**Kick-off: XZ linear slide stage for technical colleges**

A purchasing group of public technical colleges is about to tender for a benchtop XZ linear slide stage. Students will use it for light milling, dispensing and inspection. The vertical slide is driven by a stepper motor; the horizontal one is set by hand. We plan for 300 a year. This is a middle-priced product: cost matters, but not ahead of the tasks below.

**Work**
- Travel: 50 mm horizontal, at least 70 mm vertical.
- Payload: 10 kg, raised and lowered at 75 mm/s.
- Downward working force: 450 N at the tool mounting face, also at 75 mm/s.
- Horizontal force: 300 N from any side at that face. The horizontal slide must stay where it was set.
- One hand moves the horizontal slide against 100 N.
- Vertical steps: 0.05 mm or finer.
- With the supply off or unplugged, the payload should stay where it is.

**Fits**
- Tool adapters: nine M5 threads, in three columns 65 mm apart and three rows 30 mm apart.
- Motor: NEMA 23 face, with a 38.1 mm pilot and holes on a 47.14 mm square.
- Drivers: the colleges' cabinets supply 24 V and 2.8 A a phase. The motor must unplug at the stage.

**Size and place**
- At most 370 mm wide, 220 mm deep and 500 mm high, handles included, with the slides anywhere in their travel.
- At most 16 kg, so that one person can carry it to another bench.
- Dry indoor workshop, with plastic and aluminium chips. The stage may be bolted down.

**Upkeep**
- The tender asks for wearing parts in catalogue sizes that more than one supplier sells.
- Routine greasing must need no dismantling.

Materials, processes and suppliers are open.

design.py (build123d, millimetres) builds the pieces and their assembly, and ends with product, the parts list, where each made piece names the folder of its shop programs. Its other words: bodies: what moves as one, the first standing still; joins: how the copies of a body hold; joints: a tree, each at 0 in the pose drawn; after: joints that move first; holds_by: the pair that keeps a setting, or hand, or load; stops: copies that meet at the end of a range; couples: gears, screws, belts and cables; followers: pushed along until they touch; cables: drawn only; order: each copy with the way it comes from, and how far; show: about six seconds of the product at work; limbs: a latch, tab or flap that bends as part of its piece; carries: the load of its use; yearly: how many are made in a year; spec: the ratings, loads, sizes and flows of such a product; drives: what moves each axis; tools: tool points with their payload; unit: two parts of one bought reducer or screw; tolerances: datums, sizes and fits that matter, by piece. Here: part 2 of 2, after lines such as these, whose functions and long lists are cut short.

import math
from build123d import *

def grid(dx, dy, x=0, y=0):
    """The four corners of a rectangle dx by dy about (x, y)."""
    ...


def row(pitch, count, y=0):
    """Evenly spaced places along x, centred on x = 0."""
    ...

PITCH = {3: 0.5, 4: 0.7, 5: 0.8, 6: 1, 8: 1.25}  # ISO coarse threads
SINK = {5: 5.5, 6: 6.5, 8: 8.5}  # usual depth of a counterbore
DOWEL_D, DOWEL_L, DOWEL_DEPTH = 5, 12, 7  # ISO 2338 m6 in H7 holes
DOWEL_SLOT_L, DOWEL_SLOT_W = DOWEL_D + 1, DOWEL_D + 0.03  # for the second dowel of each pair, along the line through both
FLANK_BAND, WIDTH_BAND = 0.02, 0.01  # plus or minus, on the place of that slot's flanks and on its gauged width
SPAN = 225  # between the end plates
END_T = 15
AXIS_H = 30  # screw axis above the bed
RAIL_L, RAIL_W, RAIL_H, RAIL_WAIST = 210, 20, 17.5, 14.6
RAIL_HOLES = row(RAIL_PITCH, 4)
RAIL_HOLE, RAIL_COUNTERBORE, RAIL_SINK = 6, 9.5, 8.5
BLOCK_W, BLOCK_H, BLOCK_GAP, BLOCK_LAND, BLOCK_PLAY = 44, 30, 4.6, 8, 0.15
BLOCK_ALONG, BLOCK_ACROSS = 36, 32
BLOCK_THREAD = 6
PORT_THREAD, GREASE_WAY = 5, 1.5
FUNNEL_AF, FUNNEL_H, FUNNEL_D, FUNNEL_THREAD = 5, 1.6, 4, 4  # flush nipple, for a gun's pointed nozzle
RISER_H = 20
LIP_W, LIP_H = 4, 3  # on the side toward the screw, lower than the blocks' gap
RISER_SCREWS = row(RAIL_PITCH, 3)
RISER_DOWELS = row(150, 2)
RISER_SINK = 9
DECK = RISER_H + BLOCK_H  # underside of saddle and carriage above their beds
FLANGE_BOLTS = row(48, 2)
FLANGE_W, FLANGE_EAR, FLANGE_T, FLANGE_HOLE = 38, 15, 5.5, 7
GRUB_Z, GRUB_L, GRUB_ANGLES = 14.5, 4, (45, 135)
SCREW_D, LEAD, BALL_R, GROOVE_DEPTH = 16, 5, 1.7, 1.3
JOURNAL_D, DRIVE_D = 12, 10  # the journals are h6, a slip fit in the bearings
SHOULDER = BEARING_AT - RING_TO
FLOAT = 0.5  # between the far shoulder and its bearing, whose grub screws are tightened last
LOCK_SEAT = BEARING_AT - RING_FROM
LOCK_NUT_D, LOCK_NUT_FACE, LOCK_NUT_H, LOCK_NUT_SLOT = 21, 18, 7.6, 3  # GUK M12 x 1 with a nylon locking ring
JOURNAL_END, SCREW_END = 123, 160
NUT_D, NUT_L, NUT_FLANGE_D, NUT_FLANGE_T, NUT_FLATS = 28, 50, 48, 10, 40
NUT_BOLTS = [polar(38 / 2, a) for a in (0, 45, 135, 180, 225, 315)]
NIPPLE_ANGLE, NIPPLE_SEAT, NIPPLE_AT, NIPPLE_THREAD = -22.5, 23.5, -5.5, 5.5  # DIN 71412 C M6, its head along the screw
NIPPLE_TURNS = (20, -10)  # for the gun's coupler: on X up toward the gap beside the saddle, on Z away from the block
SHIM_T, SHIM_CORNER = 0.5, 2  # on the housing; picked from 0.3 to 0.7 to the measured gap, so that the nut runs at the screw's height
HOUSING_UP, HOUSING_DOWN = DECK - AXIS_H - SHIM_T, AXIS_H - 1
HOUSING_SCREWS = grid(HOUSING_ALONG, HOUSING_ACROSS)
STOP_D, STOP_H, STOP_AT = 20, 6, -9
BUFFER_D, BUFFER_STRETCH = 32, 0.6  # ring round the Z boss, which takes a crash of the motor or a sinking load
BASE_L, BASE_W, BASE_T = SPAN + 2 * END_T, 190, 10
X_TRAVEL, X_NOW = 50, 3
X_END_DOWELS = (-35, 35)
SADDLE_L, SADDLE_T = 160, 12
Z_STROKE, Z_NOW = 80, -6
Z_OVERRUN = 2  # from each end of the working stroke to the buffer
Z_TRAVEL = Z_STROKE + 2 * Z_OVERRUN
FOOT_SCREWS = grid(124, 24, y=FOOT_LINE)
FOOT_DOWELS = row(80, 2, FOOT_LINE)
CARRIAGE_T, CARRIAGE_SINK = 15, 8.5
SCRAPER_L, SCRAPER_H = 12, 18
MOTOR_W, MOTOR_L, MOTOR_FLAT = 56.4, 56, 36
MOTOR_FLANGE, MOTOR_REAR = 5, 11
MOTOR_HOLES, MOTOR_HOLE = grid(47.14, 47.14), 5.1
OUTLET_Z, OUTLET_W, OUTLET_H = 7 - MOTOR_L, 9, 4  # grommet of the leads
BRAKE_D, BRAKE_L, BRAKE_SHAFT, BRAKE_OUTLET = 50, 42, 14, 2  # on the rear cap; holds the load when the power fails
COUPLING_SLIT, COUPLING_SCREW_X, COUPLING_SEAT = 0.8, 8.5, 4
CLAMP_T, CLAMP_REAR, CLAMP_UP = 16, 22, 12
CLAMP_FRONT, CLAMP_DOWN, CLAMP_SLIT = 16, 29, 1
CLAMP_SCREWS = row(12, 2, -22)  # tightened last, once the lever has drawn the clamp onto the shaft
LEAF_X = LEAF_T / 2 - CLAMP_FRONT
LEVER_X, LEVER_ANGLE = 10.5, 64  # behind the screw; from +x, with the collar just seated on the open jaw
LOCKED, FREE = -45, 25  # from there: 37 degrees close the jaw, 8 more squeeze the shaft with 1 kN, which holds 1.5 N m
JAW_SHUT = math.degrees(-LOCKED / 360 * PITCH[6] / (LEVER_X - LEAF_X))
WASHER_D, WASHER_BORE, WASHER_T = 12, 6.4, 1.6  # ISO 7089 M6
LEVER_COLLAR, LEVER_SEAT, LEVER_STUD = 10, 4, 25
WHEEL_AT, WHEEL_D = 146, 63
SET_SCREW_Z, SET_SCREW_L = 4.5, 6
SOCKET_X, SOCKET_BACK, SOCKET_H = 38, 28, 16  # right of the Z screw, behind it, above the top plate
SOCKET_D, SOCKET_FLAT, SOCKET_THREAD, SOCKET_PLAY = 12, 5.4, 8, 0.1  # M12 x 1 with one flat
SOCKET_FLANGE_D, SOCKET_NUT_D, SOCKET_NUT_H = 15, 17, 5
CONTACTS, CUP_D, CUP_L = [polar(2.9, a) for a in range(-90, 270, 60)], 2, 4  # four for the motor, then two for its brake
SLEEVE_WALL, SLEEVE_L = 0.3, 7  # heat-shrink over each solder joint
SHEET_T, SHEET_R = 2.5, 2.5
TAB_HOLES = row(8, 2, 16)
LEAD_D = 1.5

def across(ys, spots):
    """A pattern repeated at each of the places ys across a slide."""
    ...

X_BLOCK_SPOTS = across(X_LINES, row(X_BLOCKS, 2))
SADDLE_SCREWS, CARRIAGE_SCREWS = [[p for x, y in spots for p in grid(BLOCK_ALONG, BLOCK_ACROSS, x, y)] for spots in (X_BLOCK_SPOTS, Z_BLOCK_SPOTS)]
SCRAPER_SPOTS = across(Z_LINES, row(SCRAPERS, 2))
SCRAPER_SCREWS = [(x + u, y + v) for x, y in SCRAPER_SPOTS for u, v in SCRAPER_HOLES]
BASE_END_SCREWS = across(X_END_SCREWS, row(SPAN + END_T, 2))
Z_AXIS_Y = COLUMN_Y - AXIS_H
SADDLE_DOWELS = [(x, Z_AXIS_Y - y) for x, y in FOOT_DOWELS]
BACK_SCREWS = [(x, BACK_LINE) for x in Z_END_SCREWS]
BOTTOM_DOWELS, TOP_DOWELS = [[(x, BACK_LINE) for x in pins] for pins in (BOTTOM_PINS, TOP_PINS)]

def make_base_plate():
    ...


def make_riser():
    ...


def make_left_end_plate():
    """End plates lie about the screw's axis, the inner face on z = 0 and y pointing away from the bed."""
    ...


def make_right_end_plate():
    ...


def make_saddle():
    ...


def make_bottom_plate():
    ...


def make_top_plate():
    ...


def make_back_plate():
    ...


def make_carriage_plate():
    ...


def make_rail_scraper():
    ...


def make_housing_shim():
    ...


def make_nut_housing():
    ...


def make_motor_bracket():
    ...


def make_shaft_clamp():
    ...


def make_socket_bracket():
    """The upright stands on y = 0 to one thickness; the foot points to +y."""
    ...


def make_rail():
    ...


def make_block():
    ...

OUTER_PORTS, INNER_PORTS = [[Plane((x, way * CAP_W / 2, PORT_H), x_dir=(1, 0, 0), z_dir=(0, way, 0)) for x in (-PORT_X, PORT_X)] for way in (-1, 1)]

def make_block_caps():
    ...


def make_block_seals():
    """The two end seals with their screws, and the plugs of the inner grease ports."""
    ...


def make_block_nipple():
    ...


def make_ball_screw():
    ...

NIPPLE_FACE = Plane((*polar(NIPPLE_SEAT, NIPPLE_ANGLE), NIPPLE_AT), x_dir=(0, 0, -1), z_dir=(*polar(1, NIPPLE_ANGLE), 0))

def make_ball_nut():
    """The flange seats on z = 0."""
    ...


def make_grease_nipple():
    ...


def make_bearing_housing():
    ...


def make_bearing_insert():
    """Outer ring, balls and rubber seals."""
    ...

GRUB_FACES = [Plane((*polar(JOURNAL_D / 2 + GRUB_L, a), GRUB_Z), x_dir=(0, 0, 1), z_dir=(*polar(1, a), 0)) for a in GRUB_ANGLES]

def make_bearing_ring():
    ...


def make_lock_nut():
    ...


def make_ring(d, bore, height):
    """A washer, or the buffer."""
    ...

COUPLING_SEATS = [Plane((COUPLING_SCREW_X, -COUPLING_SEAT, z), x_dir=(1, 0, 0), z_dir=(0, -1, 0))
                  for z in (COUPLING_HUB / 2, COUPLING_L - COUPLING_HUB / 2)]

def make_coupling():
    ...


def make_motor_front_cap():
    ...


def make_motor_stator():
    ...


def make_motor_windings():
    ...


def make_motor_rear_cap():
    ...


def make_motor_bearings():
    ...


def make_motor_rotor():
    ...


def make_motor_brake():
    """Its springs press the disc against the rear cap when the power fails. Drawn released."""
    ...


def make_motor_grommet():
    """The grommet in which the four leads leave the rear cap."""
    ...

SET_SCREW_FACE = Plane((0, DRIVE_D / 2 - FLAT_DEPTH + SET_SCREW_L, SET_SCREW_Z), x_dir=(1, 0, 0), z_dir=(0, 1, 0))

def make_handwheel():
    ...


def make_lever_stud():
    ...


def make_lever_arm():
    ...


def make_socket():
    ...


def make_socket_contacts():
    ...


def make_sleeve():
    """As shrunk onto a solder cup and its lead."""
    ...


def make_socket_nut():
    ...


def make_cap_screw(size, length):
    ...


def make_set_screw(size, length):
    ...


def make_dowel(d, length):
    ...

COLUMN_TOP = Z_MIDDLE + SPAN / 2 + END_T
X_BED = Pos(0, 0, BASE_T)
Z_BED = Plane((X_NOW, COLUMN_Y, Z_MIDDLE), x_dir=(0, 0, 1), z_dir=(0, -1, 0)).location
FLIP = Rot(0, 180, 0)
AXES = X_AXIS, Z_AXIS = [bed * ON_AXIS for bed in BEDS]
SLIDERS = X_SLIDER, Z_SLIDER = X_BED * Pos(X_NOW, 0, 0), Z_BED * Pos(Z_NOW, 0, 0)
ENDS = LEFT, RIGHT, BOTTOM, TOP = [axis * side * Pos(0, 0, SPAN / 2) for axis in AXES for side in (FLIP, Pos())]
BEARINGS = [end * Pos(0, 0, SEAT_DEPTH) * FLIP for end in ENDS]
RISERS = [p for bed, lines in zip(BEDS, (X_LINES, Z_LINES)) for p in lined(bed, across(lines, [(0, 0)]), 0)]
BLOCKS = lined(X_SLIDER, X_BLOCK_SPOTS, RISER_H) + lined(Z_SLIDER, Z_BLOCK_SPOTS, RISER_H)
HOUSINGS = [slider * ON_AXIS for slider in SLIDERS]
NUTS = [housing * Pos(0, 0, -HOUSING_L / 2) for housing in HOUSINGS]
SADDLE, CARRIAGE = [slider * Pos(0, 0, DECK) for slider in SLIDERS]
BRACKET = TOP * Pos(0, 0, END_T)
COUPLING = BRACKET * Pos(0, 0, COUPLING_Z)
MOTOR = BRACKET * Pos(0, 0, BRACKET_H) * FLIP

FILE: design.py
CLAMP = RIGHT * Pos(0, 0, END_T)
LEVER_AT = (SPAN / 2 + END_T + CLAMP_T / 2, LEVER_X, BASE_T + AXIS_H + CLAMP_UP)
LEVER = Pos(*LEVER_AT) * Pos(0, 0, WASHER_T) * Rot(0, 0, LEVER_ANGLE)
WHEEL = X_AXIS * Pos(0, 0, WHEEL_AT)
TAB = Pos(X_NOW + SOCKET_X, Z_AXIS_Y + SOCKET_BACK, COLUMN_TOP) * Rot(0, 0, 180)
SOCKET = TAB * Pos(0, 0, SOCKET_H) * Rot(90, 0, 0)


def at(frame, spots, z, up=True):
    """Places for fasteners at height z of a frame, their heads up or down."""
    return [frame * Pos(x, y, z) * (Pos() if up else FLIP) for x, y in spots]


if __name__ == "__main__":
    riser, rail, housing = make_riser(), make_rail(), make_nut_housing()
    ball_screw, ball_nut, nipple, lock_nut = make_ball_screw(), make_ball_nut(), make_grease_nipple(), make_lock_nut()
    flange, insert, ring = make_bearing_housing(), make_bearing_insert(), make_bearing_ring()
    block, caps, seals, block_nipple = make_block(), make_block_caps(), make_block_seals(), make_block_nipple()
    scraper, shim = make_rail_scraper(), make_housing_shim()
    m3x8, m3x10, m4x12 = make_cap_screw(3, 8), make_cap_screw(3, 10), make_cap_screw(4, 12)
    m5x12, m5x16, m5x20 = make_cap_screw(5, 12), make_cap_screw(5, 16), make_cap_screw(5, 20)
    m6x16, m6x20, m8x20 = make_cap_screw(6, 16), make_cap_screw(6, 20), make_cap_screw(8, 20)
    grub, dowel, sleeve = make_set_screw(4, GRUB_L), make_dowel(DOWEL_D, DOWEL_L), make_sleeve()
    x_blocks, z_blocks = BLOCKS[:len(X_BLOCK_SPOTS)], BLOCKS[len(X_BLOCK_SPOTS):]
    assembly = Compound(children=[
        X_BED * make_base_plate(),  # Base plate-1
        LEFT * make_left_end_plate(),  # Left end plate-1
        RIGHT * make_right_end_plate(),  # Right end plate-1
        SADDLE * make_saddle(),  # Saddle-1
        BOTTOM * make_bottom_plate(),  # Bottom plate-1
        Z_BED * make_back_plate(),  # Back plate-1
        TOP * make_top_plate(),  # Top plate-1
        CARRIAGE * make_carriage_plate(),  # Carriage plate-1
        BRACKET * make_motor_bracket(),  # Motor bracket-1
        CLAMP * make_shaft_clamp(),  # Shaft clamp-1
        TAB * make_socket_bracket(),  # Socket bracket-1
        *[p * riser for p in RISERS],  # Riser
        *[p * housing for p in HOUSINGS],  # Nut housing
        *[p * Pos(0, 0, DECK - SHIM_T) * shim for p in SLIDERS],  # Housing shim
        *[p * scraper for p in at(CARRIAGE, SCRAPER_SPOTS, -SCRAPER_H)],  # Rail scraper
        *[p * Pos(0, 0, RISER_H) * rail for p in RISERS[:2]],  # X rail
        *[p * Pos(0, 0, RISER_H) * rail for p in RISERS[2:]],  # Z rail
        *[p * block for p in x_blocks],  # X block
        *[p * caps for p in x_blocks],  # X block caps
        *[p * seals for p in x_blocks],  # X block seals
        *[p * block for p in z_blocks],  # Z block
        *[p * caps for p in z_blocks],  # Z block caps
        *[p * seals for p in z_blocks],  # Z block seals
        *[p * port.location * block_nipple for p in BLOCKS for port in OUTER_PORTS],  # Block nipple
        *[p * ball_screw for p in AXES],  # Ball screw
        *[p * ball_nut for p in NUTS],  # Ball nut
        *[p * NIPPLE_FACE.location * Rot(0, 0, turn) * nipple for p, turn in zip(NUTS, NIPPLE_TURNS)],  # Grease nipple
        *[p * Pos(0, 0, LOCK_SEAT) * lock_nut for p in AXES],  # Lock nut
        *[p * flange for p in BEARINGS],  # Bearing housing
        *[p * insert for p in BEARINGS],  # Bearing outer ring
        *[p * ring for p in BEARINGS],  # Bearing inner ring
        *[p * face.location * grub for p in BEARINGS for face in GRUB_FACES],  # Grub screw
        COUPLING * make_coupling(),  # Coupling-1
        MOTOR * make_motor_front_cap(),  # Motor front cap-1
        MOTOR * make_motor_stator(),  # Motor stator-1
        MOTOR * make_motor_windings(),  # Motor windings-1
        MOTOR * make_motor_rear_cap(),  # Motor rear cap-1
        MOTOR * make_motor_bearings(),  # Motor bearings-1
        MOTOR * make_motor_rotor(),  # Motor rotor-1
        MOTOR * make_motor_grommet(),  # Motor grommet-1
        MOTOR * make_motor_brake(),  # Motor brake-1
        WHEEL * make_handwheel(),  # Handwheel-1
        WHEEL * SET_SCREW_FACE.location * make_set_screw(5, SET_SCREW_L),  # Set screw-1
        Pos(*LEVER_AT) * make_ring(WASHER_D, WASHER_BORE, WASHER_T),  # Lever washer-1
        LEVER * make_lever_stud(),  # Lever stud-1
        LEVER * make_lever_arm(),  # Clamp lever-1
        SOCKET * make_socket(),  # Motor socket-1
        SOCKET * make_socket_contacts(),  # Socket contacts-1
        SOCKET * Pos(0, 0, -SHEET_T - SOCKET_NUT_H) * make_socket_nut(),  # Socket nut-1
        *[p * sleeve for p in at(SOCKET, CONTACTS, -SOCKET_THREAD)],  # Lead sleeve
        HOUSINGS[1] * Pos(0, -HOUSING_DOWN, STOP_AT) * Rot(90, 0, 0) * make_ring(BUFFER_D, STOP_D - BUFFER_STRETCH, STOP_H),  # Stop buffer-1
        *[p * dowel for r in RISERS for p in at(r, RISER_DOWELS, -DOWEL_DEPTH)],  # Riser dowel
        *[p * dowel for p in at(X_BED, across(X_END_DOWELS, row(SPAN + END_T, 2)), -DOWEL_DEPTH)],  # End dowel
        *[p * dowel for p in at(BOTTOM, BOTTOM_DOWELS, -DOWEL_DEPTH) + at(TOP, TOP_DOWELS, -DOWEL_DEPTH)],  # Back dowel
        *[p * dowel for p in at(SADDLE, SADDLE_DOWELS, SADDLE_T - DOWEL_DEPTH)],  # Column dowel
        *[p * m6x20 for r in RISERS for p in at(r, RISER_SCREWS, RISER_H - RISER_SINK)],  # Riser screw
        *[p * m5x20 for r in RISERS for p in at(r, RAIL_HOLES, RISER_H + RAIL_H - RAIL_SINK)],  # Rail screw
        *[p * m6x16 for p in at(X_BED, BASE_END_SCREWS, SINK[6] - BASE_T, False)],  # End plate screw
        *[p * m6x16 for b in BEARINGS for p in at(b, FLANGE_BOLTS, FLANGE_T)],  # Bearing screw
        *[p * m5x20 for n in NUTS for p in at(n, NUT_BOLTS, -NUT_FLANGE_T, False)],  # Nut screw
        *[p * m5x12 for p in at(SADDLE, SADDLE_SCREWS, SADDLE_T - SINK[5])],  # Block screw
        *[p * m5x12 for p in at(CARRIAGE, CARRIAGE_SCREWS, CARRIAGE_T - CARRIAGE_SINK)],  # Block screw
        *[p * m5x16 for p in at(CARRIAGE, SCRAPER_SCREWS, CARRIAGE_T - CARRIAGE_SINK)],  # Scraper screw
        *[p * m5x16 for p in at(SADDLE, HOUSING_SCREWS, SADDLE_T - SINK[5])],  # Housing screw
        *[p * m5x16 for p in at(CARRIAGE, HOUSING_SCREWS, CARRIAGE_T - CARRIAGE_SINK)],  # Housing screw
        *[p * m8x20 for end in (BOTTOM, TOP) for p in at(end, BACK_SCREWS, END_T - SINK[8])],  # Back plate screw
        *[p * m6x20 for p in at(BOTTOM, FOOT_SCREWS, SINK[6], False)],  # Column screw
        *[p * m5x20 for p in at(TOP, MOTOR_HOLES, SINK[5], False)],  # Bracket screw
        *[p * m4x12 for p in at(MOTOR, MOTOR_HOLES, -MOTOR_FLANGE, False)],  # Motor screw
        *[COUPLING * seat.location * m3x10 for seat in COUPLING_SEATS],  # Coupling screw
        *[p * m5x20 for p in at(CLAMP, CLAMP_SCREWS, CLAMP_T - SINK[5])],  # Clamp screw
        *[p * m3x8 for p in at(TAB, TAB_HOLES, SHEET_T)],  # Socket bracket screw
    ])


def copies(name, first, last=None):
    return [f"{name}-{k}" for k in range(first, (last or first) + 1)]


def share(name, count, k):
    """The k-th lot of count copies; lot 0 belongs to the X slide or the left end."""
    return copies(name, k * count + 1, (k + 1) * count)


def milled(folder):
    return {"folder": folder, "material": "aluminium 6061-T6", "finish": "matt anodised aluminium"}


def bought(name, material, finish, grams, *threads):
    return {"bought": name, "material": material, "finish": finish, "grams": grams, **({"threads": list(threads)} if threads else {})}


def fastener(name, finish="blackened steel"):
    return {"bought": name, "finish": finish}


def thread(male, d, face, start, end, pitch=None):
    """A thread along the normal of a face, between two distances from it."""
    return {"male": male, "d": d, "pitch": pitch or PITCH[d], "from": list(face.offset(start).origin), "to": list(face.offset(end).origin)}


def slot_flanks(*middles, way=(0, 1, 0)):
    """The band on both flanks of a piece's dowel slots; way runs across them."""
    return {"features": [{"at": list(Vector(middle) + Vector(way) * side * DOWEL_SLOT_W / 2), "place": FLANK_BAND}
                         for middle in middles for side in (-1, 1)]}


def put(names, way=None, travel=30):
    return {"put": names, "from": way, "travel": travel} if way else {"put": names}


def against(way):
    return [-v for v in way]


def direction(frame):
    return list(Plane(frame).z_dir)


def blocks(axis, *numbers):
    return [f"{axis} {piece}-{n}" for n in numbers for piece in ("block", "block caps", "block seals")]


def rail_steps(k, out):
    """Risers and rails onto the bed of slide k. Each riser is pushed toward the screw, and each rail against its lip, while it is tightened."""
    return [put(share("Riser dowel", 4, k), out), put(share("Riser", 2, k), out), put(share("Riser screw", 6, k), out, 40),
            put(copies("XZ"[k] + " rail", 1, 2), out), put(share("Rail screw", 8, k), out, 40)]


def block_steps(axis, along, count, first):
    """Each block runs on from one end of its rail, odd and even ones from opposite ends, and gets its nipples. first: the blocks of the slide before."""
    steps = [put(blocks(axis, n), against(along) if n % 2 else along, 160) for n in range(1, count + 1)]
    return steps + [put(share("Block nipple", 2, k), direction(BLOCKS[k] * OUTER_PORTS[0].location), 10) for k in range(first, first + count)]


def screw_steps(k, along):
    """The nut housing onto the ball screw of slide k."""
    return [put([f"Ball screw-{k + 1}", f"Ball nut-{k + 1}"]), put([f"Grease nipple-{k + 1}"], direction(NUTS[k] * NIPPLE_FACE.location)),
            put([f"Nut housing-{k + 1}"], along, 200), put(share("Nut screw", 6, k), against(along))]


def bearing_steps(k):
    """The bearing into the recess of end plate k."""
    inward = direction(BEARINGS[k])
    return [put([f"Bearing {piece}-{k + 1}" for piece in ("housing", "outer ring", "inner ring")], inward), put(share("Bearing screw", 2, k), inward)]


def grub_steps(*ends):
    return [put([f"Grub screw-{2 * k + n + 1}"], direction(BEARINGS[k] * face.location), 10) for k in ends for n, face in enumerate(GRUB_FACES)]


def motor_lead(k, colour):
    """Out of the grommet, down beside the bracket, once round in front of the socket and into its solder cup."""
    start = (MOTOR * Pos(MOTOR_W / 2 + 1, (k - 1.5) * 1.8, OUTLET_Z)).position
    cup = (SOCKET * Pos(*CONTACTS[k], -SOCKET_THREAD - CUP_L)).position
    cx, cz = X_NOW + SOCKET_X, COLUMN_TOP + SOCKET_H
    y, r = cup.Y - 28 + 1.6 * k, 8 - 0.7 * k
    way = [([start.X, start.Y, start.Z], [1, 0, 0]),
           ([start.X + 5, start.Y, start.Z - 5.5], [0, 0, -1]),
           ([start.X + (1.5, 3.3, 5.5, 0.8)[k], start.Y - 1, start.Z - 28], [0, 0, -1]),
           ([start.X + (8.5, 6.8, 5.5, 4)[k], y, cz + 30], [0, 0, -1]),
           ([cx - r, y, cz], [0, 0, -1]),
           ([cx, y + 1.5, cz - r - 1], [1, 0.1, 0]),
           ([cx + r, y + 3, cz + 1], [0, 0.1, 1]),
           ([cx, y + 5, cz + r + 2.5], [-1, 0.2, 0]),
           ([cx - r + 1.5, y + 10, cz + 3], [0, 0.8, -0.7]),
           ([cup.X, cup.Y + CUP_L - SLEEVE_L, cup.Z], [0, 1, 0]),
           ([cup.X, cup.Y, cup.Z], [0, 1, 0])]
    return {"d": LEAD_D, "finish": f"{colour} plastic", "through": [["column", point, heading] for point, heading in way]}


def brake_lead(k, colour):
    """Out of the brake, down behind the motor's leads and in one bend into its solder cup."""
    start = (MOTOR * Pos(BRAKE_D / 2 + BRAKE_OUTLET, (k - 4.5) * 1.8, -MOTOR_L - BRAKE_L / 2)).position
    cup = (SOCKET * Pos(*CONTACTS[k], -SOCKET_THREAD - CUP_L)).position
    y, end = start.Y + 6.5, cup.Y + CUP_L - SLEEVE_L
    way = [([start.X, start.Y, start.Z], [1, 0, 0]),
           ([start.X + 8, y, start.Z - 12], [0, 0, -1]),
           ([start.X + 11, y, start.Z - 60], [0, 0, -1]),
           ([cup.X, y, cup.Z + end - y], [0, 0, -1]),
           ([cup.X, end, cup.Z], [0, 1, 0]),
           ([cup.X, cup.Y, cup.Z], [0, 1, 0])]
    return {"d": LEAD_D, "finish": f"{colour} plastic", "through": [["column", point, heading] for point, heading in way]}


RIGHTWARD, LEFTWARD, REAR, FRONT, UP, DOWN = [1, 0, 0], [-1, 0, 0], [0, 1, 0], [0, -1, 0], [0, 0, 1], [0, 0, -1]
X_GUIDE = "profile rail and carriage 20, two standard blocks, 210 long, 17.8 kN"
Z_GUIDE = "profile rail and carriage 20, standard, 210 long, 17.8 kN"
BLOCK_THREADS = [thread(False, 5, Plane((x, y, BLOCK_H)), 0, -BLOCK_THREAD) for x, y in grid(BLOCK_ALONG, BLOCK_ACROSS)]
PORT_THREADS = [thread(False, 4, port, 0, -PORT_THREAD) for port in OUTER_PORTS]
SCREW = "ball screw and nut 16 x 5, C7, thread 194 long, ends ground to drawing, 13.5 kN"
BEARING = "oval flanged bearing unit KFL001, shaft 12, bolts 48 apart"
STEPPER = "NEMA stepper motor 23, 56 x 56, D shaft 8, 1.2 N m, 2.8 A, with power-off brake 24 V, 1.5 N m"
LOCK = "adjustable clamping lever M6 x 25, lever 45 mm, zinc"
PLUG = "keyed circular panel socket M12 x 1, 6 pins, 125 V, 5 A"
MOTOR_CASE = [f"Motor {piece}-1" for piece in ("front cap", "stator", "windings", "rear cap", "bearings", "grommet", "brake")]
X_RANGE = [-X_TRAVEL / 2 - X_NOW, X_TRAVEL / 2 - X_NOW]
Z_RANGE = [-Z_TRAVEL / 2 - Z_NOW, Z_TRAVEL / 2 - Z_NOW]
Z_LOW, Z_HIGH = Z_RANGE[0] + Z_OVERRUN, Z_RANGE[1] - Z_OVERRUN  # the controller's soft limits
TURN = -360 / LEAD  # degrees of a right-hand screw for a millimetre of its nut
TOOL_POINT = list((CARRIAGE * Pos(0, 0, CARRIAGE_T)).position)
PAYLOAD = 10
HOLDING_TORQUE, EFFICIENCY = 1200, 0.9  # N mm
PEAK_THRUST = round(HOLDING_TORQUE * 2 * math.pi * EFFICIENCY / LEAD)

product = {
    "name": "XZ linear slide stage",
    "yearly": 300,
    "pieces": {
        "Base plate": milled("base_plate"),
        "Left end plate": milled("left_end_plate"),
        "Right end plate": milled("right_end_plate"),
        "Saddle": milled("saddle"),
        "Bottom plate": milled("bottom_plate"),
        "Back plate": milled("back_plate"),
        "Top plate": milled("top_plate"),
        "Carriage plate": milled("carriage_plate"),
        "Motor bracket": milled("motor_bracket"),
        "Shaft clamp": milled("shaft_clamp"),
        "Riser": milled("riser"),
        "Nut housing": milled("nut_housing"),
        "Rail scraper": milled("rail_scraper"),
        "Housing shim": {"folder": "housing_shim", "material": "stainless steel 304", "finish": "stainless steel"},
        "Socket bracket": {"folder": "socket_bracket", "material": "steel DC01", "finish": "#c8b45a yellow passivated zinc"},
        "X rail": bought(X_GUIDE, "bearing steel", "ground steel", 450),
        "Z rail": bought(Z_GUIDE, "bearing steel", "ground steel", 450),
        "X block": bought(X_GUIDE, "bearing steel", "blackened steel", 275, *BLOCK_THREADS),
        "X block caps": bought(X_GUIDE, "acetal (POM)", "#12a85a plastic", 20, *PORT_THREADS),
        "X block seals": bought(X_GUIDE, "acetal (POM)", "black plastic", 5),
        "Z block": bought(Z_GUIDE, "bearing steel", "blackened steel", 275, *BLOCK_THREADS),
        "Z block caps": bought(Z_GUIDE, "acetal (POM)", "#12a85a plastic", 20, *PORT_THREADS),
        "Z block seals": bought(Z_GUIDE, "acetal (POM)", "black plastic", 5),
        "Block nipple": bought("flush funnel grease nipple M4, type D1", "mild steel", "blackened steel", 0.5, thread(True, 4, Plane.XY, -FUNNEL_THREAD, 0)),
        "Ball screw": bought(SCREW, "bearing steel", "bright steel", 325, thread(True, SCREW_D, Plane.XY, FLOAT - SHOULDER, SHOULDER, LEAD),
                             thread(True, JOURNAL_D, Plane.XY, LOCK_SEAT - 2, JOURNAL_END, 1)),
        "Ball nut": bought(SCREW, "bearing steel", "grey steel", 220, thread(False, SCREW_D, Plane.XY, 1 - NUT_FLANGE_T, NUT_L - NUT_FLANGE_T - 1, LEAD),
                           thread(False, 6, NIPPLE_FACE, 0, -NIPPLE_THREAD - 2)),
        "Grease nipple": bought("grease nipple M6, DIN 71412 C, 90 degrees", "zinc steel", "zinc steel", 8.3, thread(True, 6, Plane.XY, -NIPPLE_THREAD, 0)),
        "Lock nut": bought("self-locking slotted shaft nut GUK M12 x 1, nylon insert", "mild steel", "zinc steel", 11,
                           thread(False, JOURNAL_D, Plane.XY, 0, LOCK_NUT_H, 1)),
        "Bearing housing": bought(BEARING, "zinc die casting", "grey zinc", 45),
        "Bearing outer ring": bought(BEARING, "bearing steel 100Cr6 with rubber seals", "blackened steel", 14),
        "Bearing inner ring": bought(BEARING, "bearing steel 100Cr6", "bright steel", 19, *[thread(False, 4, face, -0.5, -GRUB_L) for face in GRUB_FACES]),
        "Grub screw": fastener(f"ISO4026 M4x{GRUB_L}"),
        "Coupling": bought("flexible slit clamp coupling 25 x 30, bores 8 and 10, 2 N m", "aluminium 7075-T6", "aluminium", 30,
                           *[thread(False, 3, seat, -COUPLING_SEAT - COUPLING_SLIT / 2, -COUPLING_SEAT - 8) for seat in COUPLING_SEATS]),
        "Motor front cap": bought(STEPPER, "die-cast aluminium", "black paint", 55),
        "Motor stator": bought(STEPPER, "laminated steel", "black paint", 300),
        "Motor windings": bought(STEPPER, "copper", "copper", 85),
        "Motor rear cap": bought(STEPPER, "die-cast aluminium", "black paint", 50),
        "Motor bearings": bought(STEPPER, "bearing steel 100Cr6", "bright steel", 24),
        "Motor rotor": bought(STEPPER, "steel", "ground steel", 215),
        "Motor grommet": bought(STEPPER, "PVC", "black plastic", 1),
        "Motor brake": bought(STEPPER, "steel", "black paint", 430),
        "Handwheel": bought("rippled disc handwheel 63 without handle, bore 10, phenolic with a steel bush", "bakelite", "black plastic", 75,
                            thread(False, 5, SET_SCREW_FACE, -0.5, -SET_SCREW_L)),
        "Set screw": fastener(f"ISO4026 M5x{SET_SCREW_L}"),
        "Lever stud": bought(LOCK, "mild steel", "blackened steel", 11, thread(True, 6, Plane.XY, 0, -LEVER_STUD)),
        "Lever washer": fastener("ISO7089 M6"),
        "Clamp lever": bought(LOCK, "zinc die casting", "black powder coat", 28),
        "Motor socket": bought(PLUG, "PA6-GF30", "black plastic", 3, thread(True, SOCKET_D, Plane.XY, 0, -SOCKET_THREAD, 1)),
        "Socket contacts": bought(PLUG, "brass", "brass", 2),
        "Socket nut": bought("round panel nut M12 x 1, 17 wide, nylon", "PA6-GF30", "#27459c plastic", 1, thread(False, SOCKET_D, Plane.XY, 0, SOCKET_NUT_H, 1)),
        "Lead sleeve": bought("heat-shrink sleeve 2.4 x 7", "polyolefin", "black plastic", 0.02),
        "Stop buffer": bought("buffer ring 19.4 x 32 x 6, 90 Shore A", "polyurethane rubber", "black rubber", 3.7),
        **{f"{where} dowel": fastener(f"ISO2338 {DOWEL_D}x{DOWEL_L}", "ground steel") for where in ("Riser", "End", "Back", "Column")},
        **{f"{where} screw": fastener("ISO4762 M6x20") for where in ("Riser", "Column")},
        **{f"{where} screw": fastener("ISO4762 M6x16") for where in ("End plate", "Bearing")},
        **{f"{where} screw": fastener("ISO4762 M5x20") for where in ("Rail", "Nut", "Bracket", "Clamp")},
        **{f"{where} screw": fastener("ISO4762 M5x16") for where in ("Housing", "Scraper")},
        "Back plate screw": fastener("ISO4762 M8x20"),
        "Block screw": fastener("ISO4762 M5x12"),
        "Motor screw": fastener("ISO4762 M4x12", "stainless steel"),
        "Coupling screw": fastener("ISO4762 M3x10"),
        "Socket bracket screw": fastener("ISO4762 M3x8"),
    },
    "tolerances": {
        "Riser": {"datums": [[0, RAIL_W / 2, 0], [*RISER_DOWELS[0], DOWEL_DEPTH / 2], [0, RAIL_W / 2, RISER_H + LIP_H / 2]],  # underside, hole, lip
                  **slot_flanks((*RISER_DOWELS[1], DOWEL_DEPTH / 2))},
        **{f"{side} end plate": slot_flanks((X_END_DOWELS[1], DOWEL_DEPTH / 2 - AXIS_H, END_T / 2), way=UP) for side in ("Left", "Right")},
        "Bottom plate": slot_flanks((*BOTTOM_DOWELS[1], DOWEL_DEPTH / 2), (*FOOT_DOWELS[1], END_T - DOWEL_DEPTH / 2)),
        "Top plate": slot_flanks((*TOP_DOWELS[1], DOWEL_DEPTH / 2)),
    },
    "bodies": {
        "base": ["Base plate-1"],
        "lever": ["Lever stud-1", "Clamp lever-1"],
        "x screw": ["Ball screw-1", "Lock nut-1", *share("Bearing inner ring", 2, 0), *share("Grub screw", 4, 0), "Handwheel-1", "Set screw-1"],
        "column": ["Saddle-1", *blocks("X", 1, 2, 3, 4), *copies("Block nipple", 1, 8),
                   "Nut housing-1", "Housing shim-1", "Ball nut-1", "Grease nipple-1", *share("Nut screw", 6, 0),
                   *share("Block screw", 16, 0), *share("Housing screw", 4, 0), *copies("Column dowel", 1, 2), *copies("Column screw", 1, 4),
                   "Bottom plate-1", "Back plate-1", "Top plate-1", *copies("Back dowel", 1, 4), *copies("Back plate screw", 1, 8),
                   *share("Riser", 2, 1), *share("Riser dowel", 4, 1), *share("Riser screw", 6, 1), *copies("Z rail", 1, 2), *share("Rail screw", 8, 1),
                   *share("Bearing housing", 2, 1), *share("Bearing outer ring", 2, 1), *share("Bearing screw", 4, 1),
                   "Motor bracket-1", *copies("Bracket screw", 1, 4), *MOTOR_CASE, *copies("Motor screw", 1, 4),
                   "Socket bracket-1", *copies("Socket bracket screw", 1, 2), "Motor socket-1", "Socket contacts-1", "Socket nut-1",
                   *copies("Lead sleeve", 1, 6)],
        "z screw": ["Ball screw-2", "Lock nut-2", *share("Bearing inner ring", 2, 1), *share("Grub screw", 4, 1),
                    "Coupling-1", *copies("Coupling screw", 1, 2), "Motor rotor-1"],
        "carriage": ["Carriage plate-1", *blocks("Z", 1, 2), *copies("Block nipple", 9, 12), *copies("Block screw", 17, 24),
                     *copies("Rail scraper", 1, 4), *copies("Scraper screw", 1, 8), "Nut housing-2", "Housing shim-2", "Ball nut-2",
                     "Grease nipple-2", "Stop buffer-1", *share("Nut screw", 6, 1), *share("Housing screw", 4, 1)],
    },
    # The grub screws and the set screw go in with medium threadlocker.
    "joins": [
        # The dowels are a light drive fit, m6 in H7, and their holes are blind or covered
        *[[pin, "Base plate-1", "press"] for pin in share("Riser dowel", 4, 0) + copies("End dowel", 1, 4)],
        *[[pin, "Back plate-1", "press"] for pin in share("Riser dowel", 4, 1) + copies("Back dowel", 1, 4)],
        *[[pin, "Saddle-1", "press"] for pin in copies("Column dowel", 1, 2)],
        ["Stop buffer-1", "Nut housing-2", "press"],
        *[[sleeve, "Socket contacts-1", "crimp"] for sleeve in copies("Lead sleeve", 1, 6)],  # shrunk on with hot air
        ["Coupling-1", "Ball screw-2", "clamp"],
        ["Coupling-1", "Motor rotor-1", "clamp"],
    ],
    "joints": [
        {"name": "lock", "type": "screw", "on": "base", "moves": "lever", "at": list(LEVER_AT), "axis": UP, "pitch": PITCH[6], "range": [LOCKED, FREE]},
        {"name": "handwheel", "type": "hinge", "on": "base", "moves": "x screw", "at": list(X_AXIS.position), "axis": RIGHTWARD,
         "range": sorted(TURN * x for x in X_RANGE), "after": {"lock": FREE}, "holds_by": ["Shaft clamp-1", "Ball screw-1"]},
        {"name": "x", "type": "slide", "on": "base", "moves": "column", "at": list(SADDLE.position), "axis": RIGHTWARD, "range": X_RANGE},
        {"name": "z", "type": "slide", "on": "column", "moves": "carriage", "at": list(CARRIAGE.position), "axis": UP, "range": Z_RANGE},
        {"name": "motor", "type": "hinge", "on": "column", "moves": "z screw", "at": list(Z_AXIS.position), "axis": UP},
    ],
    "limbs": [{"name": "jaw", "of": "Shaft clamp-1", "box": [[-CLAMP_FRONT, 0, 0], [CLAMP_REAR, CLAMP_UP, CLAMP_T]],
               "at": list((CLAMP * Pos(LEAF_X, 0, CLAMP_T / 2)).position), "axis": LEFTWARD, "range": [0, JAW_SHUT], "with": ["Lever washer-1"]}],
    "followers": [{"joint": "jaw", "between": ["Lever washer-1", "Lever stud-1"], "toward": -1}],
    "couples": [
        {"follows": "x", "drive": "handwheel", "ratio": 1 / TURN, "between": ["Ball nut-1", "Ball screw-1"], "unit": True},
        {"follows": "motor", "drive": "z", "ratio": TURN, "between": ["Ball screw-2", "Ball nut-2"], "unit": True},
    ],

    "stops": [
        *[{"joint": "x", "at": end, "between": ["Nut housing-1", "Base plate-1"]} for end in X_RANGE],
        *[{"joint": "z", "at": end, "between": ["Stop buffer-1", "Back plate-1"]} for end in Z_RANGE],
        {"joint": "lock", "at": LOCKED, "between": ["Lever stud-1", "Lever washer-1"]},  # the jaw under the washer is then tight on the shaft
    ],
    # Rated at a third of the holding torque, which the motor still gives at 900 rpm.
    # With the supply off or the plug out, the brake on its rear shaft holds the load.
    "drives": [{"joint": "z", "by": ["Motor stator-1", "Motor rotor-1"], "rated": PEAK_THRUST // 3, "peak": PEAK_THRUST, "speed": 75, "brake": True}],
    "tools": [{"on": "Carriage plate-1", "at": TOOL_POINT, "payload_kg": PAYLOAD}],
    "carries": [{"on": ["Carriage plate-1"], "newtons": 10 * PAYLOAD}],
    # One supply rail: 24 V, 2.8 A a phase, from the chopper driver in the user's cabinet, whose fuse protects it and whose stop button cuts it.
    # The same rail releases the brake, with about 0.5 A. The cabinet has to feed it only once the driver holds the motor, and to cut it together with the driver, so that the brake grips.
    # The driver's cable plugs into the 5 A socket on the top plate. From there six AWG 22 leads reach the Z motor:
    # blue and red phase B, green and black phase A, white and yellow the brake. The stage has no encoder, sensor or fan.
    "cables": [*[motor_lead(k, colour) for k, colour in enumerate(("#27459c", "#8c1c24", "#0f6b58", "black"))],
               *[brake_lead(k, colour) for k, colour in ((4, "#e0e0dc"), (5, "#d9a520"))]],
    "order": [
        put(["Base plate-1"]),
        put(copies("End dowel", 1, 4), UP),
        *rail_steps(0, UP),
        *block_steps("X", RIGHTWARD, 4, 0),
        {"group": "left end", "steps": [put(["Left end plate-1"]), *bearing_steps(0)]},
        {"group": "right end", "steps": [put(["Right end plate-1"]), *bearing_steps(1)]},
        {"group": "x drive", "steps": [*screw_steps(0, RIGHTWARD), put(["@left end"], LEFTWARD, 40), put(["@right end"], RIGHTWARD, 80),
                                       put(["Lock nut-1"], RIGHTWARD, 60), *grub_steps(1)]},
        put(["@x drive"], UP, 80),
        put(copies("End plate screw", 1, 8), DOWN),
        *grub_steps(0),
        put(["Housing shim-1"], UP),
        put(["Saddle-1"], UP),
        put(copies("Block screw", 1, 8), UP),  # the row at the rib first, the nut housing last
        put(copies("Block screw", 9, 16), UP),
        put(share("Housing screw", 4, 0), UP),
        put(copies("Column dowel", 1, 2), UP),
        put(["Shaft clamp-1"], RIGHTWARD, 40),
        put(["Lever washer-1"], UP),
        put(["Lever stud-1", "Clamp lever-1"], UP),
        put(copies("Clamp screw", 1, 2), RIGHTWARD),
        put(["Handwheel-1"], RIGHTWARD),
        put(["Set screw-1"], UP, 10),
        {"group": "z drive", "steps": [*screw_steps(1, UP), put(["Stop buffer-1"], REAR)]},
        {"group": "bottom end", "steps": [put(["Bottom plate-1"]), *bearing_steps(2)]},
        {"group": "top end", "steps": [put(["Top plate-1"]), put(["Motor bracket-1"], UP), put(copies("Bracket screw", 1, 4), DOWN), *bearing_steps(3)]},
        {"group": "tool plate", "steps": [put(["Carriage plate-1"]), put(copies("Rail scraper", 1, 4), REAR), put(copies("Scraper screw", 1, 8), FRONT)]},
        {"group": "z slide", "steps": [
            put(["Back plate-1"]), put(share("Back dowel", 2, 0), DOWN), put(share("Back dowel", 2, 1), UP),
            *rail_steps(1, FRONT),
            put(["@z drive"], FRONT, 70),
            *block_steps("Z", UP, 2, 4),
            put(["@bottom end"], DOWN, 40), put(share("Back plate screw", 4, 0), DOWN),
            put(["@top end"], UP, 80), put(share("Back plate screw", 4, 1), UP),
            put(["Lock nut-2"], UP, 80), *grub_steps(3, 2),
            put(["Housing shim-2"], FRONT), put(["@tool plate"], FRONT, 40),
            put(copies("Block screw", 17, 20), FRONT), put(copies("Block screw", 21, 24), FRONT), put(share("Housing screw", 4, 1), FRONT)]},
        put(["@z slide"], UP),
        put(copies("Column screw", 1, 4), UP),
        {"group": "motor", "steps": [put([*MOTOR_CASE, "Motor rotor-1"]), put(["Coupling-1"], DOWN), put(["Coupling screw-2"], REAR)]},
        put(["@motor"], UP, 50),
        put(copies("Motor screw", 1, 4), UP, 110),
        put(["Coupling screw-1"], REAR, 40),
        put(["Socket bracket-1"], UP),
        put(copies("Socket bracket screw", 1, 2), UP),
        put(["Motor socket-1", "Socket contacts-1"], REAR),
        put(["Socket nut-1"], FRONT),
        put(copies("Lead sleeve", 1, 6), FRONT, 10),
    ],
    "show": [
        {"move": {"lock": FREE, "z": Z_HIGH}, "seconds": 0.7},
        {"move": {"handwheel": TURN * X_RANGE[0]}, "seconds": 1.1},
        {"move": {"lock": LOCKED}, "seconds": 0.3},
        {"move": {"z": Z_LOW}, "seconds": 1.1},
        {"move": {"lock": FREE}, "seconds": 0.3},
        {"move": {"handwheel": TURN * X_RANGE[1], "z": Z_HIGH}, "seconds": 1.8},
        {"move": {"handwheel": 0, "z": 0}, "seconds": 0.9},
        {"move": {"lock": 0}, "seconds": 0.2},
    ],
    "spec": {
        "grams": 13000,
        "volts": 24,
        "mates": [["Motor bracket-1", "NEMA 23"]],
        "loads": [{"on": "Carriage plate-1", "newtons": PEAK_THRUST // 3, "way": UP, "at": TOOL_POINT}],
        "work": [{"drive": "handwheel", "by": "hand", "out": "x", "travel": X_TRAVEL, "newtons": 100}],
    },
}
